Factories and outdoor sites plug movable three-phase machines into fixed outlets on walls, machine sides and benches. They need a pin and sleeve panel receptacle: a fixed socket with a lid, wired from behind, that a gloved user can work and that survives hosing and brief flooding. Panels face forward or up; the lid must shut itself on both.

It takes existing 60/63 A five-pole plugs to IEC 60309-2, earth at 7 h: four 8 mm pins and a 10 mm earth pin on a 36.5 mm circle, a short 6 mm pilot pin at the centre, a 67 mm shroud and a ring for the standard's bayonet. Earth must make first and the pilot last. A plug of another voltage must not enter. Existing boxes have a 96 mm round opening and blind M6 holes on an 84 mm square.

| Need | Target or limit |
|---|---|
| Volume | 20,000 a year, five years |
| Works cost, tools included | €25 |
| Rating | 277/480 V, 60 A |
| Temperature rise | 30 K |
| Clearance and creepage | 6.35 mm at least |
| Protection, lid or plug locked | IP67 |
| Service temperature | -40 to 95 °C |
| Life | 5,000 matings |
| Face, lid shut | 130 x 130 mm |
| Depth before / behind panel face | 80 / 65 mm, lid shut, wires excluded |
| Mass | 0.85 kg |
| Wires | 6 to 4 AWG (13 to 21 mm²), stripped 25 mm, screws at 2.5 N m |
| Earth's lead over the other poles | 4 mm |
| Plug push or pull | 275 N |
| Lid | opens 100° or more, under 10 N at its edge |
| Abuse | 50 N on the open lid's edge; 1,110 N down on the barrel |

The designer's answer:

**What the plug and the box already settle**

The shroud, pins and bayonet fix the front; the 96 mm opening and the M6 pattern fix the mounting. Between them I must hold six contacts, keep 480 V apart and keep water out. A pushed plug loads the contacts backward with 275 N, and a pulled one loads them forward. A pull of 1,110 N down at the rim, 62 mm before the panel, makes 69 N m. Pivoting near the flange's lower edge, about 90 mm below the upper screws, that puts about 380 N on each of those two.

**Where the panel cuts the barrel**

The shroud needs 67.5 mm behind the contact face, and the wires need terminals behind that. From rim to rearmost nylon the unit is 120 mm long, and the lid adds 11 mm. A flange at the rim would leave 120 mm behind the panel, against 65 allowed; a flange at the tail would put 131 mm in front, against 80. So the flange goes in the middle, with the panel face 61.9 mm behind the rim. That leaves 58.4 mm behind and 72.7 mm in front with the lid locked.

**A body that needs no earth wire**

A die-cast aluminium housing is stiff, but it must be bonded. It is also heavy: the housing holds roughly 0.12 litre of material, so aluminium in place of nylon adds about 0.12 × (2.7 − 1.15) = 0.19 kg, and 0.74 kg becomes 0.93 kg. I choose flame-retardant PA6. The hinge metal lies outside the insulation.

The bore must stay between 70.3 and 71.5 mm for the plug. Drawn from one end at 0.8° over 72 mm it would change by 2.0 mm. Drawn from both ends it runs from 71.4 mm at the mouths to 70.4 mm in the middle. That holds only for dry nylon: swelling by 1% would take the mouths to 72.1 mm, which is too wide. Before release the housing needs a plastic that swells less, and the bore less draft. Pockets in the rim and from behind keep the thick barrel even, and leave an unbroken land beside bore and keyway for the lid's seal, about 2 mm wide at its narrowest.

**Six contacts that find their pins**

Each contact is one piece of free-cutting brass: fingers, solid waist and wire pocket. A stamped contact joined to a separate terminal uses less brass, but adds a joint to a path that may warm by only 30 K, and needs a press tool for each size.

Two parallel saw cuts make four fingers. A stainless spring band presses them on the pin, so the grip does not depend on the brass keeping its spring at 95 °C. The power sleeve is 11.5 mm outside and 8.1 mm inside. Less its slits, that is 45.6 mm², or 1.3 A/mm² at 60 A. The band's gap lies over one side finger, so that finger and the one opposite carry most of the force. If those two take all the current, they offer 28.5 mm² behind the band's groove, or 2.1 A/mm², and about 23 mm² within it, or 2.6. I accept that for a simple band.

The sleeves float 0.25 mm all round, so five pins need not match five fixed holes. The earth sleeve's mouth stands 7.5 mm ahead of the neutral's and 9 mm ahead of the phases'. The plug's short pilot pin makes last. A phase entry narrows to less than 9.5 mm, so the 10 mm earth pin of a plug keyed for another voltage stops there, or on the face between the entries.

**Keeping 480 V apart**

Neighbouring sleeves sit 21.5 mm apart between centres and their bodies are 17 mm thick, which leaves 4.5 mm of straight gap. Air alone would fail the 6.35 mm. Each sleeve therefore stands in its own nylon chamber. The insert splits into a carrier in front and a cover behind; the carrier's barriers reach into the cover's cups, which lengthens the way over the joint.

The carrier is glass-filled PA6. Its collar bears on a shoulder of the housing and takes the pull. The cover takes the push through four 3.5 mm screws, at 275 / 4 = 69 N each, in about 10 mm of formed thread.

**Clamping the wire without cutting it**

A screw straight onto strands is cheaper, but at 2.5 N m an M6 screw presses with about 2,500 / (0.2 × 6) = 2,100 N and turns as it does so. A zinc-plated C45 steel plate goes between. It is bent into a stirrup round the screw, so the screw also lifts it again. The wire pocket is 7.5 mm wide and 25 mm deep. Shut, under 4 mm² is left, well below the smallest wire. The pilot carries only a control current, and its M3 screw bears directly on the wire.

**A lid that shuts alone, and a ring that squeezes it**

A screw cap on a tether seals well but does not shut itself. A hinged lid with one latch does, but then the squeeze beside the hinge depends on pin play and moulding errors. The standard's bayonet lips are there anyway, so a ring on the hinged lid uses them and pulls on both sides.

The ring turns 108°. Its lugs climb ramps of 1.1°, far under the friction angle, and squeeze a 4 mm EPDM sponge by 1.2 mm, or 30%. The hinge keeps the sponge from turning, so it is not scrubbed.

The ring is polycarbonate and snaps over a bead on the lid, which overlaps the ring's hole by 0.7 mm all round. The lid is glass-filled PBT. A nylon lid that swelled by 1% would grow 0.34 mm on its hub's 33.9 mm radius, and the play is 0.25 mm.

On an upward-facing panel, a lid opened to 115° has passed its balance point and would stay open. A torsion spring of 1.4 mm wire with about 16 coils gives E d⁴ / (64 D n) = 83 N mm per radian. Wound 55° when shut and 170° when open, it gives 0.08 and 0.25 N m.

Heels on the lid's arm stop it on the housing. With 50 N on the ring's far edge, 107 mm from the pin, the heels carry 50 × 107 / 8 ≈ 670 N.

**Sealing on the box**

An EPDM gasket stretches round the flange and lies 3 mm thick under it. Four bosses pass through it and meet the panel at 2.4 mm, so the squeeze is 20% however hard the installer turns. The flange's sealing wall runs inboard of the screws.

**Tools for 100,000 receptacles**

Even €250,000 of tools adds only €2.50 each over five years, so every nylon, PBT and polycarbonate piece is injection moulded and used without machining.

- **Housing:** four slides form barrel, lips and ears.
- **Lid ring:** one slide through a side window forms the bearing faces of both lugs, so no lifters are needed. The window also drains the ring.
- **Sleeves:** turned from bar, then milled, tapped and slit.
- **Plates and bands:** plates are cut and bent from strip, bands curled from it.
- **Flange gasket:** pressed in a mould.
- **Sponge and label:** cut with steel-rule dies.
- **Hinge pin:** headed from wire.

I buy five M6 x 14 and one M3 x 8 set screws, and four 3.5 x 19 stainless tapping screws.

**Order of assembly**

1. Fit a band and a screw to each sleeve, and a plate to all but the pilot's.
2. Lay the cover on its back and drop the contacts into its cups.
3. Lower the carrier, then the housing, and drive the four screws.
4. Stick the sponge into the lid. Put the ring on, turned 60° to clear the arm, snap it home and turn it to its click.
5. Hold lid and spring between the ears and press in the pin.
6. Add flange gasket and label.

**Check against the brief**

- **Volume:** not shown yet. Moulds and strip tools suit it, but 20,000 units take 120,000 turned sleeves a year, whose machine time must be worked out.
- **Cost:** not costed. One-piece sleeves, standard screws, a ring mould without lifters and unmachined mouldings serve it. Parts, labour and tools must be added up against the €25 before release.
- **Rating and 30 K:** to be tested. I estimate 19 K on 4 AWG and 27 K on 6 AWG, which is a thin margin.
- **Clearance and creepage:** to be measured on first parts, then tested at voltage.
- **IP67:** to be tested. An unlocked lid is only splash-proof. Through holes in a panel, unlike blind ones, need sealing washers or sealed nuts. Hosing needs a jet test of its own, since IP67 covers only dust and immersion.
- **-40 to 95 °C and 5,000 matings:** to be tested.
- **Face:** met, about 112 x 118 mm with gasket and hinge.
- **Depth:** met, 72.7 mm before and 58.4 mm behind.
- **Mass:** met, 0.74 kg.
- **Wires:** sizes and stripped length met; grip at 2.5 N m to be tested. A stranded pilot wire needs a ferrule.
- **Earth's lead:** met, 7.25 mm at the least, after the sleeves' 0.25 mm of end play.
- **Plug force:** to be tested. At an estimated 40 N on each of two fingers and friction of 0.2, six contacts drag about 100 N.
- **Lid:** met at 115°, with about 3 N at its edge from spring and weight. Self-closing is to be tested on both panel directions.
- **Gloved hands:** to be tried, with wet gloves on the ring's twelve grip ribs.
- **Abuse:** to be tested. The lid's neck is the weak spot: I estimate 50 MPa, with peaks of 95, where the material bears 120 at room temperature but only about half of that near 95 °C. So the neck must be made thicker, with larger fillets, before the test.

design.py (build123d, millimetres) builds the pieces and their assembly, and ends with product, the parts list, where each made piece names the folder of its shop programs. Its other words: bodies: what moves as one, the first standing still; joins: how the copies of a body hold; joints: a tree, each at 0 in the pose drawn; after: joints that move first; holds_by: the pair that keeps a setting, or hand, or load; flexible: thin and springy; stops: copies that meet at the end of a range; followers: pushed along until they touch; springs: their two ends; order: each copy with the way it comes from, and how far; show: about six seconds of the product at work; stands: false if it is held, hung or bolted down; mounted: what a wall, door or bench holds; pushed: stays until it is moved on; limbs: a latch, tab or flap that bends as part of its piece; yearly: how many are made in a year; spec: the ratings, loads, sizes and flows of such a product; turn: leaves its place by turning; tools: tool points with their payload.

FILE: design.py
"""Pin and sleeve panel receptacle, 60 A, 277/480 V, 4-pole 5-wire, IP67.

The mouldings lie about the barrel's axis: z = 0 is the rim, +z faces the plug, +y is up, and the lid is shut, with its ring unlocked.
Angles run anticlockwise from 3 o'clock, seen from the plug.
"""
from collections import namedtuple
from math import acos, atan2, cos, degrees, hypot, radians, sin, tan

from build123d import *


DRAFT, DEEP_DRAFT, SHUT_OFF = 0.8, 0.6, 3
TAPER = tan(radians(DRAFT))
WALL, THIN, RIB = 2.5, 1.6, 1.5
PLAY, GRIP = 0.25, 0.08

# Socket face: IEC 60309-2, 60/63 A, five poles, earth at 7 o'clock
BORE_R, CARRIER_R, CONTACT_R = 35.7, 29.25, 18.25
EARTH_AT, POLES = 240, 5
KEYWAY_W, KEYWAY_R = 10, 41.8
FACE_Z = -3
SHROUD_ROOM, REGISTER, SPIGOT_R = 67.5, 1.5, 38  # the plug's 67 mm shroud goes in until the faces meet

# Flange and its gasket
FLANGE, FLANGE_CORNER, FLANGE_EDGE = 104, 10, 1
FLANGE_Z, BACK_Z = -44.5, -59.5
FLANGE_FALL, FALL_R = 1.2, 50.5  # degrees of draft for the side slides, out to the flat that seats the screws
BOLT_PITCH, BOLT_HOLE = 84, 6.6  # ISO 273 clearance for M6
FLANGE_SKIN, BOLT_BOSS, FOOT_H = 3, 12, 2.4
BORDER, BORDER_H, BORDER_EDGE = 3, 7, 1
GASKET_T, STRETCH = 3, 1.1
CUTOUT = 96  # the panel's hole

# Barrel and bayonet lips: IEC 60309-2, watertight
BARREL_R, ROOT_FILLET, KEY_WALL = 41.8, 1.5, 1.8
LIP_R, LIP_START, LIP_ARC, LIP_T = 47.2, 42, 144, 7
LEAD_ARC, LEAD_T, RAMP_T, RAMP_PITCH = 20, 2.5, 5, 5.5
END_STOP_ARC, END_STOP_H = 6, 3
INNER_ROW, OUTER_ROW, WEB_ARC = (38.1, 39.8), (42.6, 44.3), 3
LIP_POCKETS = [(112, 139), (139, 166), (166, 193), (279, 299), (299, 322), (322, 342), (342, 362)]
LEAD_POCKETS = [(193, 221), (2, 22), (22, 41)]
STEP_ROW, STEP_POCKETS = (42.7, 44.2), [(2.5, 15)]
GAP_POCKETS = [(221, 240), (240, 259), (41, 60), (60, 79), (79, 112)]
INNER_DEPTH, OUTER_DEPTH, LEAD_DEPTH = 17, 3.5, 1.2
BACK_POCKETS = [*[(22.5 * k, 22.5 * (k + 1)) for k in range(-2, 10)], (225, 259), (281, 315)]

# Screws that hold the insert
SCREW_R, SCREW_AT, SCREW_D, SCREW_L, SCREW_HEAD = 44, 45, 3.5, 19, (6.6, 2.9)
SCREW_PILOT, SCREW_HOLE, SCREW_BOSS, EAR_ROOT = 2.75, 4, 7, 30  # the pilot at its mouth

# Hinge
HINGE_Y, HINGE_Z, EAR_R, EAR_IN, EAR_OUT, EAR_FOOT = 52, -26.5, 5, 18, 21.5, 37
LID_POSE = 75
LID_OPEN, HEEL, HEEL_TIP = 115, 9, 6
PIN_D, PIN_PLAY, PIN_HEAD, PIN_POINT, KNURL_D, KNURL_L = 5, 0.3, (7.5, 1.5), 1, 5.2, 3.3
KNUCKLE_IN, BRIDGE_BACK, BRIDGE_UP, BRIDGE_T, GUSSET = 13.5, 5.3, 8, 3.8, 5.8
WIRE, COIL_R, COILS, COIL_PITCH, LEG, PRELOAD = 1.4, 4.25, 16, 1.5, 9, 55

# Lid and ring
LID_R, DISC_R, DISC_EDGE, DISC_CROWN = 44, 34.8, 1.8, 1.2
SEAL_R, SEAL_HOLE, SEAL_T, SQUEEZE, SEAL_LIP = 31.4, 61.6, 4, 1.2, 1.4
BRIM_T, RING_T = 3.2, 2
STRAP_R, STRAP_T, ARM_PLAY, NECK_X, WING_Z, NECK_FILLET = 47.6, 3.1, 0.4, 31, -5.5, 1.5
ARM_RIBS, ARM_RIB_W, ARM_RIB_PITCH, ARM_RIB_Y = 5, 2.2, 5.5, 44.3
FINGER_L, FINGER_T, FINGER_H, FINGER_Y, FINGER_ROOT = 26, 2.2, 5, -46.3, (-10, -21)
NUB, NUB_AT, RIDGE_AT = (3, 3, 0.5), (48.9, 283.5), (51.7, 285.3)  # their tips overlap by 1 mm
RING_R, RING_H, BAND_H, GRIPS, GRIP_H, GRIP_ARC, GRIP_EDGE = 55, 24, 6.5, 12, 1.7, 7.5, 0.7
SEAM_W, SEAM_DEPTH = 0.6, 0.5
RING_IN, LOCK_TURN, FIT_TURN, BEAD = 51.2, 108, 60, 0.7
LUG_R, LUG_H, LUG_END, LUG_ARC, WINDOW_W = 44.5, 3.5, 67.2, 17, 16
LABEL_W, LABEL_L, LABEL_T, LABEL_CORNER, LABEL_Z, LABEL_AT = 20, 28, 0.2, 2, -26, 177

# Contacts: bores for the IEC 60309-2 pins of 8, 10 and 6 mm
BORE_PLAY, SLIT_W, MOUTH, LAND, EDGE, FLAT, FLAT_L = 0.1, 0.8, 0.5, 0.2, 0.3, 1.5, 3
# Box terminals for 10 AWG to 25 mm2: 7.5 mm clear when open, 3.5 mm2 left when shut
BOX_H, BOX_CORNER, WIRE_ENTRY = 9.4, 2.5, 0.8
PLATE_W, PLATE_T, PLATE_L, PLATE_BEND, PLATE_X = 6, 1, 15, 1.5, 2.15
STIRRUP_W, STIRRUP_GAP, KEY_HOLE = 8, 0.75, (5, 4)
PLATE_STROKE, PILOT_STROKE = 6.9, 2.6
SKEW = 55  # the screws lie so many degrees off the radius, which keeps the terminal block narrow
# nose and tail: lengths before and behind the shoulder; cuts: the slits' places across the bore;
# screw_at: from the wire's entry; curl: by how many degrees the free spring band is tighter than it sits
Sleeve = namedtuple("Sleeve", "pin d nose depth slit cuts body tail pocket offset strip screw pitch screw_l screw_at hood key_slot curl")
POWER = Sleeve(pin=8, d=11.5, nose=54, depth=49, slit=42, cuts=(2.8, -2.8), body=17, tail=27, pocket=7.5, offset=1.8, strip=25,
               screw=6, pitch=1, screw_l=14, screw_at=8, hood=STIRRUP_W + 2 * PLAY, key_slot=4.5, curl=20)
EARTH = POWER._replace(pin=10, d=13, nose=63, depth=57, slit=48, cuts=(3.5, -3.5), curl=21)
PILOT = Sleeve(pin=6, d=8.5, nose=23, depth=40, slit=38, cuts=(2, -2), body=9, tail=70, pocket=3.2, offset=1.2, strip=10,
               screw=3, pitch=0.5, screw_l=8, screw_at=5, hood=3.5, key_slot=2.4, curl=12)
BAND_W, BAND_T, BAND_AT, BAND_ARC, BAND_END, GROOVE, NOSE_CONE = 8, 0.5, 2.5, 305, 0.6, 0.25, 2

# Entries in the carrier's face, as (radius, depth) from the face inward
POWER_ENTRY = [(8.5, 0), (8.4, 8.5), (7.4, 8.5), (4.7, 11)]
EARTH_ENTRY = [(8.5, 0), (8.45, 0.5), (5.6, 3.5)]
PILOT_ENTRY = [(6, 0), (5.95, 0.5), (3.4, 3.3)]
CARRIER_EDGE = 1
CARRIER_WALL, COLLAR_R, COLLAR_T, SOCKET_L, SOCKET_WALL = 2, 39, 3, 5, 1
CHAMBER_WALL, WELL_R, WELL_Z, FLUTE_R, GUARD_H, FUNNEL = 2.45, 7.1, -104, 1.9, 3, 15

# Earth makes first, then neutral, then the phases; the plug's short pilot pin makes last
Contact = namedtuple("Contact", "sleeve entry radius angle mouth")
CONTACTS = [Contact(EARTH, EARTH_ENTRY, CONTACT_R, EARTH_AT, -15),
            *[Contact(POWER, POWER_ENTRY, CONTACT_R, EARTH_AT + 360 / POLES * k, mouth)
              for k, mouth in enumerate((-22.5, -24, -24, -24), 1)],
            Contact(PILOT, PILOT_ENTRY, 0, EARTH_AT - 180 + SKEW, -24)]

SKIN_Z = FLANGE_Z - FLANGE_SKIN
SEAT_Z = FACE_Z - SHROUD_ROOM - REGISTER
COVER_Z = SEAT_Z - COLLAR_T
LID_Z = SEAL_T - SQUEEZE
LID_TOP = LID_Z + BRIM_T
RING_TOP = LID_TOP + RING_T
LOCK_AT = LUG_END - LUG_ARC - LOCK_TURN
LUG_Z = -RAMP_T - RAMP_PITCH * (LIP_START - LEAD_ARC - LOCK_AT) / 360
HUB_R = DISC_R - BEAD - PLAY
BEAD_Z = RING_TOP - SEAM_DEPTH + PLAY
STIRRUP_H = POWER.screw_l + 2 * PLAY
KEY_HOLE_AT = POWER.screw_at + STIRRUP_GAP - PLAY
BRIDGE_Z = HINGE_Z + BRIDGE_BACK
ARM_X = EAR_IN - ARM_PLAY
STOP_Y = HINGE_Y - COIL_R - WIRE / 2
PIN_L = 2 * EAR_OUT + 1
LEG_ANGLE = 90 + degrees(atan2(BRIDGE_UP, BRIDGE_BACK) - acos((COIL_R + WIRE / 2) / hypot(BRIDGE_UP, BRIDGE_BACK)))
WRAP = 360 * COILS + LEG_ANGLE + LID_POSE
COIL_L = COIL_PITCH * WRAP / 360
UP, DOWN = (Align.CENTER, Align.CENTER, Align.MIN), (Align.CENTER, Align.CENTER, Align.MAX)


def polar(radius, angle):
    return radius * cos(radians(angle)), radius * sin(radians(angle))


def turned(outline):
    """An outline of (radius, z), revolved about the axis."""
    with BuildPart() as body:
        with BuildSketch(Plane.XZ):
            Polygon(*outline, align=None)
        revolve(axis=Axis.Z)
    return body.part


def post(radius, tip, root, draft=DRAFT):
    """A drafted round with that radius at its tip, growing toward its root."""
    return turned([(0, tip), (radius, tip), (radius + abs(root - tip) * tan(radians(draft)), root), (0, root)])


def sectors(radii, arcs, web=0):
    """Parts of a ring between two radii, with a web of so many degrees between neighbours."""
    with BuildSketch() as sketch:
        for start, end in arcs:
            with BuildLine():
                outer, inner = [CenterArc((0, 0), r, start + web / 2, end - start - web) for r in reversed(radii)]
                Line(inner @ 0, outer @ 0)
                Line(inner @ 1, outer @ 1)
            make_face()
    return sketch.sketch


def lip(end):
    """A bayonet lip: a flat lead-in, a helical ramp of 1.1 degrees that locks itself, and an end stop."""
    knee = LIP_START - LEAD_ARC
    low, high = polar(LIP_R, knee)[1], polar(LIP_R, LIP_START)[1] + 1
    with BuildPart() as ramp:
        with BuildLine():
            Helix(RAMP_PITCH, RAMP_PITCH / 2, LIP_R)
        with BuildSketch(Plane.XZ), Locations((LIP_R, 0)):
            Rectangle(2 * LIP_T, LIP_T, align=(Align.CENTER, Align.MAX))
        sweep(is_frenet=True)
    with BuildPart() as body:
        with BuildSketch(Plane.XY.offset(-LIP_T)):
            add(sectors((BARREL_R - 1, LIP_R), [(end, LIP_START)]))
        extrude(amount=LIP_T, taper=DRAFT)
        with Locations(Pos(0, 0, -RAMP_T - RAMP_PITCH * LIP_ARC / 360) * Rot(0, 0, knee - LIP_ARC)):
            add(ramp.part, mode=Mode.SUBTRACT)
        with BuildSketch(Plane.YZ):
            Polygon((2 * low - high, LEAD_T - 2 * RAMP_T), (high, LEAD_T - 2 * RAMP_T), (high, -LEAD_T), align=None)
        extrude(amount=LIP_R, mode=Mode.SUBTRACT)
        with BuildSketch(Plane.XZ.rotated((0, 0, LOCK_AT - END_STOP_ARC))):
            Polygon((BARREL_R - 1, -RAMP_T), (BARREL_R - 1, LUG_Z - END_STOP_H - 1), (LIP_R - 1, LUG_Z - END_STOP_H),
                    (LIP_R - PLAY, -RAMP_T), align=None)
        revolve(axis=Axis.Z, revolution_arc=END_STOP_ARC)
    return body.part


def keyway(grow=0):
    with BuildSketch() as sketch:
        with Locations((0, KEYWAY_W - KEYWAY_R)):
            SlotOverall(2 * (KEYWAY_W + grow), KEYWAY_W + 2 * grow, rotation=90)
    return sketch.sketch


def collar():
    """The outline that carrier and cover share, with four screw ears."""
    with BuildSketch() as sketch:
        Circle(COLLAR_R)
        with PolarLocations(SCREW_R, 4, SCREW_AT):
            Circle(SCREW_BOSS / 2)
            Trapezoid(EAR_ROOT, (EAR_ROOT - SCREW_BOSS) / 2, 45, rotation=-90, align=(Align.CENTER, Align.MAX))
            Circle(SCREW_HOLE / 2, mode=Mode.SUBTRACT)
    return sketch.sketch


def plan_place(contact, skew=SKEW):
    """On a contact's axis, with +x along its terminal screw, or, without skew, straight outward."""
    return Rot(0, 0, contact.angle) * Pos(contact.radius, 0) * Rot(0, 0, -skew)


def station(contact):
    """The same, at its shoulder."""
    return plan_place(contact) * Pos(0, 0, contact.mouth - contact.sleeve.nose)


def float_radius(sleeve):
    return sleeve.d / 2 - GROOVE + BAND_T + PLAY


def screw_top(sleeve):
    """How far a backed-out terminal screw's head stands from its sleeve's axis."""
    return sleeve.screw_l + (sleeve.pocket / 2 - sleeve.offset if sleeve is PILOT else PLATE_X + PLAY)


def hood_reach(sleeve):
    return screw_top(sleeve) + PLAY + (0 if sleeve is PILOT else PLATE_T + PLAY)


def ears():
    """The hinge ears, and the bar between them that stops the lid and seats its spring."""
    foot, front = (EAR_FOOT, FLANGE_Z - 1), HINGE_Z + EAR_R
    away = Vector(foot) - Vector(HINGE_Y, HINGE_Z)
    touch = degrees(atan2(away.Y, away.X) + acos(EAR_R / away.length))
    with BuildPart() as body:
        with BuildSketch(Plane.YZ):
            with BuildLine():
                crown = CenterArc((HINGE_Y, HINGE_Z), EAR_R, touch, 90 - touch)
                Polyline(crown @ 1, (CARRIER_R, front + PLAY), (CARRIER_R, foot[1]), foot, crown @ 0)
            make_face()
            with Locations((HINGE_Y, HINGE_Z)):
                Circle((KNURL_D - GRIP) / 2, mode=Mode.SUBTRACT)
        extrude(amount=EAR_OUT, both=True)
        with BuildSketch(), Locations((0, HINGE_Y)):
            Trapezoid(2 * (EAR_IN + CARRIER_R * TAPER), 2 * CARRIER_R, 90 - DRAFT, rotation=180)
        extrude(amount=SKIN_Z, mode=Mode.SUBTRACT)
        with BuildSketch(Plane.YZ), Locations((STOP_Y, HINGE_Z - HEEL + 1)):
            Trapezoid(WALL + 1, STOP_Y - BORE_R, 88, rotation=-90, align=(Align.CENTER, Align.MAX))
        extrude(amount=EAR_IN + 1, both=True)
    return body.part


def make_housing():
    with BuildPart() as housing:
        add(flange())
        add(ears())
        # Wall round the keyway, and the lips
        with BuildSketch(Plane.XY.offset(SKIN_Z)) as key_wall:
            add(keyway(KEY_WALL))
        extrude(amount=-SKIN_Z)
        extrude(key_wall.sketch, amount=SEAT_Z - SKIN_Z, taper=DRAFT)
        add(lip(LIP_START - LIP_ARC))
        # The upper lip ends at its stop, and leaves room for the ribs of the lid's arm
        add(lip(LOCK_AT - END_STOP_ARC + 1), rotation=(0, 0, 180))
        # Bore and keyway, drawn from both ends
        for z, way in ((0, 1), (SEAT_Z, -1)):
            with BuildSketch(Plane.XY.offset(z)):
                add(keyway())
            extrude(amount=way * SEAT_Z / 2, taper=DRAFT, mode=Mode.SUBTRACT)
            add(post(BORE_R + SEAT_Z / 2 * TAPER, SEAT_Z / 2, z), mode=Mode.SUBTRACT)
        # Two rows of pockets in the rim, and a row from behind, keep the walls even
        for row, arcs, depth in ((INNER_ROW, LIP_POCKETS + LEAD_POCKETS + GAP_POCKETS, INNER_DEPTH),
                                 (OUTER_ROW, LIP_POCKETS, OUTER_DEPTH), (OUTER_ROW, LEAD_POCKETS, LEAD_DEPTH),
                                 (STEP_ROW, STEP_POCKETS, OUTER_DEPTH)):
            with BuildSketch():
                add(sectors(row, arcs, WEB_ARC))
            extrude(amount=-depth, taper=DRAFT, mode=Mode.SUBTRACT)
        with BuildSketch(Plane.XY.offset(SKIN_Z)):
            add(sectors((SPIGOT_R, BARREL_R - RIB), BACK_POCKETS, WEB_ARC))
        extrude(amount=-SKIN_Z - INNER_DEPTH - WALL, taper=DRAFT, mode=Mode.SUBTRACT)
        # The lip is cored from below beside the keyway
        with Locations((-1, -KEYWAY_R - KEY_WALL, -LIP_T / 2)):
            Box(KEYWAY_W + 2 * KEY_WALL, LIP_T, WALL, align=(Align.CENTER, Align.MAX, Align.CENTER), mode=Mode.SUBTRACT)
    return housing.part


def flange():
    """The flange, hollow and ribbed behind, with the plain barrel and the spigot that seats the insert."""
    with BuildPart() as body:
        with BuildSketch(Plane.XY.offset(FLANGE_Z)):
            RectangleRounded(FLANGE, FLANGE, FLANGE_CORNER)
        extrude(amount=BACK_Z - FLANGE_Z, taper=DRAFT)
        fall = FLANGE_Z - (FALL_R - SPIGOT_R) * tan(radians(FLANGE_FALL))
        add(turned([(SPIGOT_R, FLANGE_Z), (FLANGE, FLANGE_Z), (FLANGE, fall), (FALL_R, fall)]), mode=Mode.SUBTRACT)
        fillet(body.faces().filter_by(Axis.Z).sort_by(Axis.Z)[1].outer_wire().edges(), FLANGE_EDGE)
        Cylinder(BARREL_R, -SKIN_Z, align=DOWN)
        fillet(body.edges(Select.LAST).filter_by(GeomType.CIRCLE).sort_by(Axis.Z)[0], ROOT_FILLET)
        with BuildSketch(Plane.XY.offset(BACK_Z)):
            RectangleRounded(FLANGE - 2 * WALL, FLANGE - 2 * WALL, FLANGE_CORNER - WALL)
            # The sealing wall runs across each corner, so that the screws lie outside it
            with PolarLocations((FLANGE - WALL) / 2, 4, 45):
                Rectangle(WALL, FLANGE, mode=Mode.SUBTRACT)
        extrude(amount=SKIN_Z - BACK_Z, taper=DRAFT, mode=Mode.SUBTRACT)
        for angle, length in ((0, FLANGE), (45, hypot(BOLT_PITCH, BOLT_PITCH) + 2 * FLANGE_CORNER)):
            with BuildSketch(Plane.XY.offset(SKIN_Z)):
                with PolarLocations(CARRIER_R, 4, angle):
                    Rectangle(length / 2 - CARRIER_R - 1, RIB, align=(Align.MIN, Align.CENTER))
            extrude(amount=BACK_Z - SKIN_Z, taper=DRAFT)
        # The screws' bosses meet the panel when the gasket is squeezed by a fifth
        with GridLocations(BOLT_PITCH, BOLT_PITCH, 2, 2):
            add(post(BOLT_BOSS / 2, BACK_Z - FOOT_H, SKIN_Z))
            add(post(BOLT_HOLE / 2, FLANGE_Z, BACK_Z - FOOT_H), mode=Mode.SUBTRACT)
        add(turned([(0, SKIN_Z), (SPIGOT_R, SKIN_Z), (SPIGOT_R - EDGE, SEAT_Z), (0, SEAT_Z)]))
        with PolarLocations(SCREW_R, 4, SCREW_AT):
            add(post(SCREW_BOSS / 2, SEAT_Z, SKIN_Z))
        with BuildSketch(Plane.XY.offset(SEAT_Z)), PolarLocations(SCREW_R, 4, SCREW_AT):
            Circle(SCREW_PILOT / 2)
        extrude(amount=SKIN_Z - 1 - SEAT_Z, taper=DEEP_DRAFT, mode=Mode.SUBTRACT)
    return body.part


def make_flange_gasket():
    """Its border is stretched round the flange, and the screws' bosses pass through its holes."""
    with BuildPart() as gasket:
        with BuildSketch(Plane.XY.offset(-GASKET_T)):
            RectangleRounded(FLANGE + 2 * BORDER, FLANGE + 2 * BORDER, FLANGE_CORNER + BORDER)
            Circle(CUTOUT / 2, mode=Mode.SUBTRACT)
            with GridLocations(BOLT_PITCH, BOLT_PITCH, 2, 2):
                Circle(BOLT_BOSS / 2 + 2 * PLAY, mode=Mode.SUBTRACT)
        extrude(amount=BORDER_H)
        fillet(gasket.faces().sort_by(Axis.Z)[-1].outer_wire().edges(), BORDER_EDGE)
        with BuildSketch():
            RectangleRounded(FLANGE - 2 * STRETCH, FLANGE - 2 * STRETCH, FLANGE_CORNER - STRETCH)
        extrude(amount=BORDER_H, mode=Mode.SUBTRACT)
    return gasket.part


def make_carrier():
    with BuildPart() as carrier:
        add(post(CARRIER_R, FACE_Z, SEAT_Z, DEEP_DRAFT))
        fillet(carrier.edges().sort_by(Axis.Z)[-1], CARRIER_EDGE)
        # Collar, with a register for the bore and a key for the keyway
        with BuildSketch(Plane.XY.offset(COVER_Z)):
            add(collar())
            add(keyway(KEY_WALL))
        extrude(amount=COLLAR_T)
        with BuildSketch(Plane.XY.offset(SEAT_Z)):
            Circle(BORE_R - PLAY)
            add(keyway(-PLAY))
            Circle(BORE_R - CARRIER_WALL, mode=Mode.SUBTRACT)
            add(keyway(-CARRIER_WALL), mode=Mode.SUBTRACT)
        extrude(amount=REGISTER)
        add(post(CARRIER_R - CARRIER_WALL, FACE_Z - WALL, COVER_Z, DEEP_DRAFT), mode=Mode.SUBTRACT)
        # Webs close the slits between the entries' bosses
        with BuildSketch(Plane.XY.offset(FACE_Z - WALL)):
            with PolarLocations(polar(CONTACT_R, 180 / POLES)[0], POLES, EARTH_AT - 180):
                Rectangle(2 * WALL, 2 * CARRIER_WALL)
        extrude(amount=WALL - POWER_ENTRY[-1][1], taper=DRAFT)
        # Behind each entry a socket holds the sleeve's tip and spring, with room to float
        for contact in CONTACTS:
            s, mouth = contact.sleeve, contact.mouth + 2 * PLAY
            end = contact.mouth - (s.nose if s is PILOT else SOCKET_L)
            entry = [(r, FACE_Z - depth) for r, depth in contact.entry]
            throat, throat_z = entry[-1]
            wide = float_radius(s) + (mouth - end) * TAPER
            with Locations(plan_place(contact, skew=0)):
                if s is not PILOT:
                    add(chamber(contact))
                    add(post(entry[1][0] + RIB, throat_z - 1, FACE_Z - 1))
                    add(hood(CARRIER_R - CONTACT_R - CARRIER_WALL, 2 * float_radius(s) + RIB, throat_z - 1, FACE_Z - 1))
                add(post(wide + SOCKET_WALL, end, FACE_Z - 1))
                add(turned([(0, FACE_Z), *entry, (throat - (throat_z - mouth) * TAPER, mouth), (float_radius(s), mouth),
                            (wide, end), (0, end)]), mode=Mode.SUBTRACT)
    return carrier.part


def chamber(contact):
    """A U-shaped barrier and a rib round one sleeve; their ends enter the cover and bear its shoulder"""
    s, room = contact.sleeve, float_radius(contact.sleeve)
    shoulder = contact.mouth - s.nose
    with BuildPart() as body:
        with BuildSketch(Plane.XY.offset(FACE_Z - WALL)):
            for radius, mode in ((room + CHAMBER_WALL, Mode.ADD), (room, Mode.SUBTRACT)):
                Circle(radius, mode=mode)
                Rectangle(s.body, 2 * radius, align=(Align.MIN, Align.CENTER), mode=mode)
            with Locations((room, 0)):
                Rectangle(room, WALL, align=(Align.MIN, Align.CENTER))
        extrude(amount=shoulder - FACE_Z + WALL, taper=DEEP_DRAFT)
        shell = Pos(-CONTACT_R, 0) * post(CARRIER_R - 1, FACE_Z, COVER_Z, DEEP_DRAFT)
        add(shell + post(s.body / 2 + 2 * PLAY, shoulder, COVER_Z), mode=Mode.INTERSECT)
    return body.part


def make_cover():
    """Five cups round the pilot's well, each with a hood that keeps its screw captive"""
    with BuildPart() as cover:
        with BuildSketch(Plane.XY.offset(COVER_Z)):
            add(collar())
        extrude(amount=-COLLAR_T)
        add(post(CONTACT_R + RIB, WELL_Z - WALL, COVER_Z))
        add(well(RIB, COVER_Z + GUARD_H, COVER_Z))
        for contact in CONTACTS:
            s, back = contact.sleeve, cup_floor(contact) - COLLAR_T
            with Locations(plan_place(contact)):
                add(post(s.body / 2 + PLAY + THIN, back, COVER_Z))
                add(hood(hood_reach(s) + THIN, s.hood + 2 * THIN, back, WELL_Z if s is PILOT else COVER_Z, THIN))
        for contact in CONTACTS:
            s = contact.sleeve
            add(cup_room(contact), mode=Mode.SUBTRACT)
            tail = Plane(station(contact)).offset(-s.tail)
            # A funnel leads the wire into the chamfer of its pocket
            with Locations(tail * Pos(-s.offset - (0 if s is PILOT else BOX_H - s.pocket) / 2, 0)):
                add(post(s.pocket / 2 + WIRE_ENTRY - PLAY / 2, 0, -2 * COLLAR_T, FUNNEL), mode=Mode.SUBTRACT)
            # The slot passes the hexagon key but not the screw
            with BuildSketch(tail * Pos(hood_reach(s) - PLAY, 0, -2 * COLLAR_T) * Rot(90, 90, 0)):
                Trapezoid(s.key_slot, s.screw_at + s.screw / 2 + 2 * COLLAR_T, 90 - DRAFT, align=(Align.CENTER, Align.MIN))
            extrude(amount=2 * WALL, mode=Mode.SUBTRACT)
    return cover.part


def cup_floor(contact):
    return contact.mouth - contact.sleeve.nose - contact.sleeve.tail - PLAY


def cup_room(contact):
    """Room for a terminal. The hood guides the plate's stirrup, and so leads the sleeve's flat onto its pad."""
    s, floor = contact.sleeve, cup_floor(contact)
    mouth = s.body / 2 + PLAY + (COVER_Z - floor) * TAPER
    with BuildPart() as room:
        with Locations(plan_place(contact)):
            add(turned([(0, floor), (s.body / 2 + PLAY, floor), (mouth, COVER_Z - 2 * EDGE), (mouth + EDGE, COVER_Z), (0, COVER_Z)]))
            add(key_flat(s, floor, PLAY), mode=Mode.SUBTRACT)
            with Locations((-s.offset, 0)):
                add(hood(hood_reach(s) + s.offset, s.hood, floor - STIRRUP_GAP - PLATE_T, WELL_Z if s is PILOT else COVER_Z))
        if s is PILOT:
            add(well(0, WELL_Z, COVER_Z + GUARD_H))
    return room.part


def well(grow, tip, root):
    """The pilot's well, fluted to keep the walls between the cups even."""
    with BuildPart() as body:
        add(post(WELL_R + grow, tip, root))
        with PolarLocations(WELL_R, POLES, EARTH_AT - 180):
            add(post(FLUTE_R + grow, tip, root))
    return body.part


def hood(reach, width, tip, root, bevel=0):
    """A drafted block from a cup's axis outward, with these sizes at its tip."""
    with BuildPart() as body:
        for z in (tip, root):
            with BuildSketch(Plane.XY.offset(z)):
                Rectangle(reach + (z - tip) * tan(radians(SHUT_OFF)), width + 2 * (z - tip) * TAPER, align=(Align.MIN, Align.CENTER))
        loft(ruled=True)
        if bevel:
            chamfer(body.edges().group_by(Axis.Z)[0].sort_by(Axis.X)[-1], bevel)
    return body.part


def contact_sleeve(s):
    """Slit fingers with a cone and a groove for their spring in front of the shoulder, the terminal behind it."""
    r, body, bore = s.d / 2, s.body / 2, s.pin + BORE_PLAY
    with BuildPart() as sleeve:
        add(turned([(0, -s.tail), (body, -s.tail), (body, 0), (r, 0), (r, s.nose - NOSE_CONE),
                    (bore / 2 + MOUTH + LAND, s.nose), (0, s.nose)]))
        chamfer(sleeve.edges().filter_by(GeomType.CIRCLE).sort_by(Axis.Z)[0], EDGE)
        with BuildSketch(Plane.XY.offset(s.nose - BAND_AT)):
            Circle(body)
            Circle(r - GROOVE, mode=Mode.SUBTRACT)
        extrude(amount=-BAND_W - PLAY, mode=Mode.SUBTRACT)
        with Locations((0, 0, s.nose)):
            add(drilled(bore, s.depth, MOUTH), mode=Mode.SUBTRACT)
            with Locations(*[(x, 0) for x in s.cuts]):
                Box(SLIT_W, 2 * s.body, s.slit, align=DOWN, mode=Mode.SUBTRACT)
        add(key_flat(s, -s.tail), mode=Mode.SUBTRACT)
        with Locations(Pos(-s.offset, 0, -s.tail) * Rot(180, 0, 0)):
            add(drilled(s.pocket, s.strip, WIRE_ENTRY) if s is PILOT else wire_box(s), mode=Mode.SUBTRACT)
        with Locations(Pos(-s.offset, 0, s.screw_at - s.tail) * Rot(0, 90, 0)):
            Cylinder(s.screw / 2, s.body, align=UP, mode=Mode.SUBTRACT)
    return sleeve.part


def wire_box(s):
    """Its straight sides keep the strands under the plate all the way down."""
    with BuildPart() as box:
        with BuildSketch():
            RectangleRounded(BOX_H, s.pocket, BOX_CORNER)
        extrude(amount=-s.strip)
        with BuildSketch():
            RectangleRounded(BOX_H + 2 * WIRE_ENTRY, s.pocket + 2 * WIRE_ENTRY, BOX_CORNER + WIRE_ENTRY)
        extrude(amount=-2 * WIRE_ENTRY, taper=45)
    return box.part


def key_flat(s, z, play=0):
    """The flat on a sleeve's end, and the pad in its cup that keeps it from turning."""
    with BuildPart() as block, Locations((0, s.body / 2 - FLAT + play, z)):
        Box(s.body, 2 * FLAT, FLAT_L, align=(Align.CENTER, Align.MIN, Align.MIN))
    return block.part


def drilled(d, depth, mouth):
    """A countersunk blind hole that ends in a 140 degree point."""
    r = d / 2
    return turned([(0, 0), (r + mouth, 0), (r, -mouth), (r, -depth), (0, -depth - r * tan(radians(20)))])


def make_power_sleeve():
    return contact_sleeve(POWER)


def make_earth_sleeve():
    return contact_sleeve(EARTH)


def make_pilot_sleeve():
    return contact_sleeve(PILOT)


def spring_band(s):
    """A split band that draws the empty fingers in, and presses them on the pin"""
    with BuildPart() as band:
        with BuildSketch():
            seat = s.d / 2 - GROOVE
            add(sectors((seat, seat + BAND_T), [(0, BAND_ARC)]))
            for angle, way in ((0, Align.MAX), (BAND_ARC, Align.MIN)):
                with PolarLocations(seat, 1, angle):
                    Rectangle(BAND_T, BAND_END, align=(Align.MIN, way))
        extrude(amount=BAND_W)
    return band.part


def make_power_spring():
    return spring_band(POWER)


def make_earth_spring():
    return spring_band(EARTH)


def make_pilot_spring():
    return spring_band(PILOT)


def make_pressure_plate():
    """Its tongue lies between screw and strands. Its stirrup reaches over the screw's head, which lifts it again"""
    with BuildPart() as plate:
        with BuildSketch(Plane.XZ), Locations((STIRRUP_H / 2, PLATE_L)):
            RectangleRounded(STIRRUP_H + 2 * PLATE_T, 2 * (PLATE_L + PLATE_T), PLATE_BEND + PLATE_T)
            RectangleRounded(STIRRUP_H, 2 * PLATE_L, PLATE_BEND, mode=Mode.SUBTRACT)
        extrude(amount=STIRRUP_W / 2, both=True)
        split(bisect_by=Plane.XY.offset(PLATE_L), keep=Keep.BOTTOM)
        with BuildSketch(), GridLocations(0, PLATE_W + STIRRUP_W, 1, 2):
            RectangleRounded(4 * PLATE_BEND, STIRRUP_W, PLATE_T / 2)
        extrude(amount=PLATE_L, both=True, mode=Mode.SUBTRACT)
        with BuildSketch(Plane.YZ.offset(STIRRUP_H)), Locations((0, KEY_HOLE_AT)):
            SlotOverall(*KEY_HOLE, rotation=90)
        extrude(amount=PLATE_T, mode=Mode.SUBTRACT)
    return plate.part


def make_lid():
    edge, inside, collar_end = BEAD_Z + DISC_EDGE, SEAL_R - RIB, -SQUEEZE - 1.2
    with BuildPart() as lid:
        # Domed disc with a bead that the ring snaps over, the brim, and a lipped collar for the gasket
        with BuildSketch(Plane.XZ):
            with BuildLine():
                dome = TangentArc((0, edge + DISC_CROWN), (DISC_R - 2, edge), tangent=(1, 0))
                TangentArc(dome @ 1, (DISC_R, BEAD_Z), tangent=dome % 1)
                under = TangentArc((0, edge + DISC_CROWN - WALL), (inside - PLAY, edge - WALL), tangent=(1, 0))
                Polyline((DISC_R, BEAD_Z), (HUB_R, BEAD_Z), (HUB_R, LID_TOP), (LID_R - BRIM_T * TAPER, LID_TOP), (LID_R, LID_Z),
                         (SEAL_R, LID_Z), (SEAL_R, -SQUEEZE), (SEAL_R + SEAL_LIP, -SQUEEZE),
                         (SEAL_R + SEAL_LIP / 2, collar_end), (inside, collar_end), under @ 1)
                Line(under @ 0, dome @ 0)
            make_face()
        revolve(axis=Axis.Z)
        add(arm())
        # A spring finger with a nub keeps the unlocked ring where its lugs pass the lips
        with BuildSketch(Plane.XY.offset(LID_Z)):
            Polygon((FINGER_ROOT[0], -DISC_R), (FINGER_ROOT[1], -DISC_R), (-FINGER_L / 2, FINGER_Y - FINGER_T / 2),
                    (FINGER_ROOT[0], FINGER_Y), align=None)
        extrude(amount=BRIM_T - PLAY)
        with BuildSketch(Plane.XY.offset(LID_TOP - PLAY)):
            with Locations((0, FINGER_Y)):
                Rectangle(FINGER_L, FINGER_T)
            with PolarLocations(NUB_AT[0], 1, NUB_AT[1]):
                RectangleRounded(*NUB, rotation=45)
        extrude(amount=-FINGER_H)
    return lid.part


def arm_outline():
    """Seen from above, the arm widens from the hinge into two wings that carry the brim."""
    side = [(ARM_X, BRIDGE_Z), (ARM_X + (WING_Z - BRIDGE_Z) * tan(radians(SHUT_OFF)), WING_Z), (NECK_X, LID_Z), (NECK_X - PLAY, LID_TOP)]
    with BuildPart() as body:
        with BuildSketch(Plane.XZ):
            Polygon(*side, *[(-x, z) for x, z in reversed(side)], align=None)
        extrude(amount=-2 * RING_R)
    return body.part


def arm():
    """A curved strap, ribbed up to the brim, that runs back between lip and ring to two knuckles with heels"""
    outside, lean = STRAP_R + STRAP_T, (LID_TOP - BRIDGE_Z) * TAPER
    with BuildPart() as body:
        with BuildSketch(Plane.XZ) as strap:
            bends = (STRAP_R, LID_Z), (outside + lean, BRIDGE_Z + BRIDGE_T), (outside, LID_TOP)
            Polygon((LID_R - 1, LID_Z), bends[0], (STRAP_R + lean, BRIDGE_Z), (2 * LID_R, BRIDGE_Z),
                    (2 * LID_R, BRIDGE_Z + BRIDGE_T), *bends[1:], (LID_R - 1, LID_TOP), align=None)
            fillet([strap.vertices().sort_by_distance(at)[0] for at in bends], NECK_FILLET)
        revolve(axis=Axis.Z, revolution_arc=180)
        split(bisect_by=Plane((0, HINGE_Y + BRIDGE_UP, BRIDGE_Z), z_dir=(0, -1, -TAPER)))
        with BuildSketch(Plane.XY.offset(LID_Z)), Locations((0, ARM_RIB_Y)), GridLocations(ARM_RIB_PITCH, 0, ARM_RIBS, 1):
            Rectangle(ARM_RIB_W, STRAP_R + 1 - ARM_RIB_Y, align=(Align.CENTER, Align.MIN))
        extrude(amount=BRIDGE_Z - LID_Z, taper=DEEP_DRAFT)
        add(arm_outline(), mode=Mode.INTERSECT)
        with BuildSketch(Plane.YZ.offset(KNUCKLE_IN), Plane.YZ.offset(-ARM_X)):
            with Locations((HINGE_Y, HINGE_Z)):
                Circle(EAR_R)
                Polygon(polar(EAR_R, 190), (BRIDGE_UP, 0), (BRIDGE_UP, BRIDGE_BACK), (-GUSSET, BRIDGE_BACK), align=None)
                with Locations(Rot(0, 0, LID_OPEN) * Pos(STOP_Y - HINGE_Y, 0)):
                    Polygon((0, 0), (0, -HEEL), (HEEL_TIP, -HEEL), (2 * EAR_R - PLAY, 0), align=None)
                Circle((PIN_D + PIN_PLAY) / 2, mode=Mode.SUBTRACT)
        extrude(amount=ARM_X - KNUCKLE_IN)
    return body.part


def make_ring():
    foot, lean, hole, seam = RING_TOP - RING_H, RING_H * TAPER, HUB_R + PLAY, RING_TOP - SEAM_DEPTH
    with BuildPart() as ring:
        add(turned([(hole, seam), (DISC_R + SEAM_W, seam), (DISC_R + SEAM_W + EDGE, RING_TOP), (RING_R - lean, RING_TOP), (RING_R, foot),
                    (RING_IN + lean, foot), (RING_IN, LID_TOP), (hole + EDGE, LID_TOP), (hole, LID_TOP + 2 * EDGE)]))
        # Recesses leave twelve grip ribs and the band
        with BuildSketch(Plane.XY.offset(RING_TOP)), PolarLocations(0, GRIPS):
            add(sectors((RING_R - GRIP_H - lean, RING_R + 2), [(-180 / GRIPS, 180 / GRIPS)], GRIP_ARC))
        extrude(amount=BAND_H - RING_H, taper=DRAFT, mode=Mode.SUBTRACT)
        crests = [e for e in ring.edges() if e.bounding_box().size.Z > 2 * BAND_H and hypot(e.center().X, e.center().Y) > RING_R - 1]
        fillet([*crests, *ring.faces().sort_by(Axis.Z)[-1].outer_wire().edges()], GRIP_EDGE)
        # Two lugs, and the ridge that clicks behind the lid's nub
        with BuildSketch(Plane.XY.offset(LUG_Z)), PolarLocations(0, 2):
            add(sectors((LUG_R, RING_IN + 1), [(LUG_END - LUG_ARC, LUG_END)]))
        extrude(amount=-LUG_H, taper=DRAFT)
        with BuildSketch(Plane.XY.offset(LID_TOP)), PolarLocations(RIDGE_AT[0], 1, RIDGE_AT[1]):
            RectangleRounded(*NUB, rotation=45)
        extrude(amount=-FINGER_H, taper=DEEP_DRAFT)
        # In place of lifters, one slide moulds both lugs through a window, which drains the locked ring
        with BuildSketch(Plane.YZ.rotated((0, 0, LUG_END - LUG_ARC / 2)).offset(RING_IN - 1)), Locations((0, LUG_Z)):
            Rectangle(WINDOW_W, LID_TOP - LUG_Z, align=(Align.CENTER, Align.MIN))
        extrude(amount=RING_R - LUG_R, mode=Mode.SUBTRACT)
    return ring.part


def make_lid_gasket():
    """Buttoned behind the collar's lip, its adhesive back on the brim; locking squeezes it by 30%"""
    with BuildPart() as gasket:
        with BuildSketch():
            Circle(LID_R)
            Circle(SEAL_HOLE / 2, mode=Mode.SUBTRACT)
        extrude(amount=SEAL_T)
    return gasket.part


def make_hinge_pin():
    """Slips through ears, knuckles and spring by hand; only the knurled neck under its head is pressed in"""
    with BuildPart() as pin:
        add(turned([(0, 0), (KNURL_D / 2, 0), (KNURL_D / 2, -KNURL_L), (PIN_D / 2, -KNURL_L - EDGE), (PIN_D / 2, -PIN_L), (0, -PIN_L)]))
        chamfer(pin.edges().filter_by(GeomType.CIRCLE).sort_by(Axis.Z)[0], PIN_POINT)
        Cylinder(PIN_HEAD[0] / 2, PIN_HEAD[1], align=UP)
        chamfer(pin.edges().sort_by(Axis.Z)[-1], EDGE)
    return pin.part


def make_lid_spring():
    """Opening the lid winds it tighter"""
    with BuildPart() as spring:
        with BuildLine():
            coil = Helix(COIL_PITCH, COIL_L, COIL_R)
            Line((COIL_R, -LEG, 0), coil @ 0)
            Line(coil @ 1, coil @ 1 + Vector(polar(LEG, WRAP + 90)))
        with BuildSketch(Plane((COIL_R, -LEG, 0), z_dir=(0, 1, 0))):
            Circle(WIRE / 2)
        sweep(is_frenet=True)
    return spring.part


def make_label():
    with BuildPart() as label:
        with BuildSketch(Plane.YZ):
            RectangleRounded(2 * BARREL_R * sin(LABEL_L / 2 / BARREL_R), LABEL_W, LABEL_CORNER)
        extrude(amount=RING_R)
        Cylinder(BARREL_R + LABEL_T, 2 * LABEL_W, rotation=(0, 0, 180), mode=Mode.INTERSECT)
        Cylinder(BARREL_R, 2 * LABEL_W, rotation=(0, 0, 180), mode=Mode.SUBTRACT)
    return label.part


def set_screw(s):
    with BuildPart() as screw:
        Cylinder(s.screw / 2, s.screw_l, align=DOWN)
        chamfer(screw.edges().sort_by(Axis.Z)[0], s.screw / 10)
        with BuildSketch():
            RegularPolygon(s.screw / 4, 6, major_radius=False)
        extrude(amount=-s.screw / 2, mode=Mode.SUBTRACT)
    return screw.part


def make_terminal_screw():
    return set_screw(POWER)


def make_pilot_screw():
    return set_screw(PILOT)


def make_cover_screw():
    with BuildPart() as screw:
        Cylinder(SCREW_HEAD[0] / 2, SCREW_HEAD[1], align=UP)
        fillet(screw.edges().sort_by(Axis.Z)[-1], 1.2)
        add(turned([(0, 0), (SCREW_D / 2, 0), (SCREW_D / 2, 2.8 - SCREW_L), (0.35, -SCREW_L), (0, -SCREW_L)]))
        with BuildSketch(Plane.XY.offset(SCREW_HEAD[1])):
            Rectangle(SCREW_D, 0.8)
            Rectangle(0.8, SCREW_D)
        extrude(amount=-1.5, mode=Mode.SUBTRACT)
    return screw.part


BODY = Pos(0, 0, FLANGE / 2 + BORDER) * Rot(90, 0, 0)
HINGE = BODY * Pos(0, HINGE_Y, HINGE_Z)
LID = HINGE * Rot(-LID_POSE, 0, 0) * Pos(0, -HINGE_Y, -HINGE_Z)
SPRING = HINGE * Pos(COIL_L / 2, 0, 0) * Rot(0, -90, 0) * Rot(0, 0, -90)


def stations(*sleeves):
    return [BODY * station(contact) for contact in CONTACTS if contact.sleeve in sleeves]


def band_places(s):
    return [at * Pos(0, 0, s.nose - BAND_AT - BAND_W - PLAY / 2) * Rot(0, 0, 180 - BAND_ARC / 2) for at in stations(s)]


def screw_places(*sleeves):
    return [at * Pos(screw_top(s), 0, s.screw_at - s.tail) * Rot(0, 90, 0) for s in sleeves for at in stations(s)]


def point(place, *xyz):
    return list((place * Pos(*xyz)).position)


if __name__ == "__main__":
    power_sleeve, power_spring, plate = make_power_sleeve(), make_power_spring(), make_pressure_plate()
    terminal_screw, cover_screw = make_terminal_screw(), make_cover_screw()
    assembly = Compound(children=[
        BODY * make_housing(),  # Housing-1
        BODY * Pos(0, 0, BACK_Z) * make_flange_gasket(),  # Flange gasket-1
        BODY * make_carrier(),  # Contact carrier-1
        BODY * make_cover(),  # Terminal cover-1
        *[at * power_sleeve for at in stations(POWER)],  # Power sleeve
        stations(EARTH)[0] * make_earth_sleeve(),  # Earth sleeve-1
        stations(PILOT)[0] * make_pilot_sleeve(),  # Pilot sleeve-1
        *[at * power_spring for at in band_places(POWER)],  # Power spring band
        band_places(EARTH)[0] * make_earth_spring(),  # Earth spring band-1
        band_places(PILOT)[0] * make_pilot_spring(),  # Pilot spring band-1
        *[at * Pos(PLATE_X, 0, -POWER.tail - STIRRUP_GAP) * plate for at in stations(EARTH, POWER)],  # Pressure plate
        *[at * terminal_screw for at in screw_places(EARTH, POWER)],  # Terminal screw
        screw_places(PILOT)[0] * make_pilot_screw(),  # Pilot screw-1
        *[BODY * at * Pos(0, 0, COVER_Z - COLLAR_T) * Rot(180, 0, 0) * cover_screw for at in PolarLocations(SCREW_R, 4, SCREW_AT)],  # Cover screw
        LID * make_lid(),  # Lid-1
        LID * make_ring(),  # Lid ring-1
        LID * Pos(0, 0, -SQUEEZE) * make_lid_gasket(),  # Lid gasket-1
        HINGE * Pos(EAR_OUT, 0, 0) * Rot(0, 90, 0) * make_hinge_pin(),  # Hinge pin-1
        SPRING * make_lid_spring(),  # Lid spring-1
        BODY * Pos(0, 0, LABEL_Z) * Rot(0, 0, LABEL_AT) * make_label(),  # Label-1
    ])

FRONT, BACK = [0, -1, 0], [0, 1, 0]
LID_AXIS = list(Plane(LID).z_dir)
SLEEVES = ["Earth sleeve-1", *[f"Power sleeve-{k}" for k in range(1, POLES)], "Pilot sleeve-1"]
BANDS = [name.replace("sleeve", "spring band") for name in SLEEVES]
PLATES = [f"Pressure plate-{k + 1}" for k in range(POLES)]
SCREWS = [*[f"Terminal screw-{k + 1}" for k in range(POLES)], "Pilot screw-1"]
OUTWARD = [list(Plane(at).x_dir) for at in stations(EARTH, POWER, PILOT)]


def contact_steps(k):
    steps = [{"put": [SLEEVES[k]]}, {"put": [BANDS[k]], "from": FRONT, "travel": 15}, {"put": [SCREWS[k]], "from": OUTWARD[k], "travel": 15}]
    if k < POLES:
        steps += [{"put": [PLATES[k]], "from": BACK, "travel": 20}]
    return [{"group": f"contact {k + 1}", "steps": steps}, {"put": [f"@contact {k + 1}"], "from": FRONT, "travel": 100}]


def terminal_joints(k):
    """The screw of one terminal and its plate, from open, as supplied, down to the floor of the empty pocket."""
    s, at, inward = CONTACTS[k].sleeve, BODY * station(CONTACTS[k]), [-v for v in OUTWARD[k]]
    stroke = (0, PILOT_STROKE) if s is PILOT else (-PLAY, PLATE_STROKE + PLAY)
    screw = {"name": SCREWS[k], "type": "screw", "on": "frame", "moves": SCREWS[k], "at": point(at, 0, 0, s.screw_at - s.tail),
             "axis": inward, "pitch": s.pitch, "range": [360 * end / s.pitch for end in stroke]}
    if s is PILOT:
        return [screw]
    return [screw, {"name": PLATES[k], "type": "slide", "on": "frame", "moves": PLATES[k], "at": point(at, PLATE_X, 0, s.screw_at - s.tail),
                    "axis": inward, "range": [0, PLATE_STROKE], "holds_by": [PLATES[k], SCREWS[k]]}]


product = {
    "name": "Pin and sleeve panel receptacle, 60 A, 277/480 V, IP67",
    "yearly": 20000,
    "pieces": {
        "Housing": {"folder": "housing", "material": "PA6 V0", "finish": "#d9dadb plastic"},
        "Flange gasket": {"folder": "flange_gasket", "material": "rubber EPDM", "finish": "black rubber"},
        "Contact carrier": {"folder": "carrier", "material": "PA6-GF30 V0", "finish": "black plastic"},
        "Terminal cover": {"folder": "cover", "material": "PA6 V0", "finish": "black plastic"},
        "Power sleeve": {"folder": "power_sleeve", "material": "brass C360", "finish": "brass"},
        "Earth sleeve": {"folder": "earth_sleeve", "material": "brass C360", "finish": "brass"},
        "Pilot sleeve": {"folder": "pilot_sleeve", "material": "brass C360", "finish": "brass"},
        "Power spring band": {"folder": "power_spring", "material": "stainless spring steel 301", "finish": "stainless steel", "flexible": True},
        "Earth spring band": {"folder": "earth_spring", "material": "stainless spring steel 301", "finish": "stainless steel", "flexible": True},
        "Pilot spring band": {"folder": "pilot_spring", "material": "stainless spring steel 301", "finish": "stainless steel", "flexible": True},
        "Pressure plate": {"folder": "pressure_plate", "material": "steel C45", "finish": "zinc steel"},
        # Unlike nylon, PBT neither swells inside the ring nor softens when wet
        "Lid": {"folder": "lid", "material": "PBT-GF30 V0", "finish": "#f5453d plastic"},
        "Lid ring": {"folder": "ring", "material": "PC V0", "finish": "#e6e7e9 plastic"},
        # The foam is self-adhesive closed-cell EPDM sponge, 35 kPa at a quarter's squeeze
        "Lid gasket": {"folder": "lid_gasket", "material": "foam", "finish": "black rubber"},
        "Hinge pin": {"folder": "hinge_pin", "material": "brass C260", "finish": "brass"},
        "Lid spring": {"folder": "lid_spring", "material": "stainless spring steel 301", "finish": "stainless steel"},
        "Label": {"folder": "label", "material": "PET", "finish": "#e4e4ec plastic", "flexible": True},
        "Terminal screw": {"bought": "ISO4026 M6x14", "finish": "zinc steel"},
        "Pilot screw": {"bought": "ISO4026 M3x8", "finish": "zinc steel"},
        "Cover screw": {"bought": "TAPPING 3.5x19", "material": "stainless steel 304", "finish": "stainless steel"},
    },
    "bodies": {"frame": ["Housing-1"], "lid": ["Lid-1", "Lid gasket-1"], "ring": ["Lid ring-1"],
               **{name: [name] for name in PLATES + SCREWS}},
    # Both gaskets are stretched on, and the hinge pin holds by its knurl
    "joins": [["Flange gasket-1", "Housing-1", "press"], ["Hinge pin-1", "Housing-1", "press"],
              ["Lid gasket-1", "Lid-1", "glue"], ["Lid ring-1", "Lid-1", "snap"], ["Label-1", "Housing-1", "glue"],
              *[[band, sleeve, "snap"] for band, sleeve in zip(BANDS, SLEEVES)]],
    "joints": [
        {"name": "lid", "type": "hinge", "on": "frame", "moves": "lid", "at": point(HINGE, 0, 0, 0), "axis": [-1, 0, 0],
         "range": [-LID_POSE, LID_OPEN - LID_POSE], "holds_by": "posed"},
        # The squeezed gasket holds the ring by friction, on the housing's ramps as well as on the lid's brim
        {"name": "bayonet", "type": "hinge", "on": "lid", "moves": "ring", "at": point(LID, 0, 0, LID_TOP), "axis": LID_AXIS,
         "range": [-LOCK_TURN, 0], "after": {"lid": -LID_POSE}, "holds_by": ["Lid ring-1", "Lid-1"]},
        *[joint for k in range(len(CONTACTS)) for joint in terminal_joints(k)],
    ],
    "stops": [{"joint": "lid", "at": -LID_POSE, "between": ["Lid gasket-1", "Housing-1"]},
              {"joint": "lid", "at": LID_OPEN - LID_POSE, "between": ["Lid-1", "Housing-1"]},
              {"joint": "bayonet", "at": -LOCK_TURN, "between": ["Lid ring-1", "Housing-1"]},
              {"joint": "bayonet", "at": 0, "between": ["Lid ring-1", "Lid-1"]},
              *[{"joint": plate, "at": at, "between": [plate, sleeve]} for plate, sleeve in zip(PLATES, SLEEVES) for at in (0, PLATE_STROKE)]],
    "limbs": [{"name": "detent", "of": "Lid-1", "box": [[FINGER_ROOT[0] + PLAY, -RING_IN, 0], [NECK_X, -LID_R - PLAY, LID_TOP + 1]],
               "at": point(LID, FINGER_ROOT[0], FINGER_Y, LID_Z), "axis": LID_AXIS, "range": [0, 3]}],
    "followers": [{"joint": "detent", "between": ["Lid-1", "Lid ring-1"], "toward": -1},
                  *[{"joint": plate, "between": [plate, screw], "pushed": True} for plate, screw in zip(PLATES, SCREWS)]],
    "springs": [{"copy": "Lid spring-1", "from": ["frame", point(SPRING, COIL_R, -LEG, 0)],
                 "to": ["lid", point(SPRING * Rot(0, 0, WRAP), COIL_R, LEG, COIL_L)]}],
    "order": [
        {"put": ["Terminal cover-1"]},
        *[step for k in range(len(CONTACTS)) for step in contact_steps(k)],
        {"put": ["Contact carrier-1"], "from": FRONT, "travel": 70},
        {"put": ["Housing-1"], "from": FRONT, "travel": 80},
        {"put": [f"Cover screw-{k}" for k in range(1, 5)], "from": BACK, "travel": 60},
        {"put": ["Lid spring-1"], "from": [0, 0, 1], "travel": 20},
        {"group": "lid", "steps": [{"put": ["Lid-1"]},
                                   {"put": ["Lid gasket-1"], "from": [-v for v in LID_AXIS], "travel": 45},
                                   {"put": ["Lid ring-1"], "from": LID_AXIS, "travel": 35,
                                    "turn": {"at": point(LID, 0, 0, 0), "axis": LID_AXIS, "angle": -FIT_TURN}}]},
        {"put": ["@lid"], "from": [0, 0, 1], "travel": 40},
        {"put": ["Hinge pin-1"], "from": [1, 0, 0], "travel": 50},
        {"put": ["Flange gasket-1"], "from": BACK, "travel": 70},
        {"put": ["Label-1"], "from": [-1, 0, 0], "travel": 20},
    ],
    "show": [{"move": {"lid": -LID_POSE}, "seconds": 1}, {"move": {"bayonet": -LOCK_TURN}, "seconds": 1.3},
             {"move": {"bayonet": 0}, "seconds": 1.3}, {"move": {"lid": LID_OPEN - LID_POSE}, "seconds": 1.7},
             {"move": {"lid": 0}, "seconds": 0.7}],
    "stands": False,
    "mounted": ["Housing-1"],  # by the installer's four M6 screws
    # The fault current holds behind the circuit's own fuses, and IP67 in front of the panel with the lid or a plug locked
    "spec": {"volts": 480, "amps": 60, "hz": 60, "ka": 10, "watts_lost": 4, "ip": "IP67", "grams": 736, "celsius": [-40, 95],
             "mates": [["Contact carrier-1", "CEE 63 5 socket", point(BODY, 0, 0, FACE_Z), FRONT], ["Housing-1", f"holes {BOLT_PITCH}"]],
             "loads": [{"on": "Contact carrier-1", "newtons": 275, "way": FRONT}, {"on": "Terminal cover-1", "newtons": 275, "way": BACK},
                       {"on": "Housing-1", "newtons": 1110, "way": [0, 0, -1]}, {"joint": "lid", "newtons": 50},
                       {"joint": "bayonet", "newton_metres": 5}],
             "swap": {"pull": FRONT, "grip": "Housing-1", "live": False, "tools": True}},
}
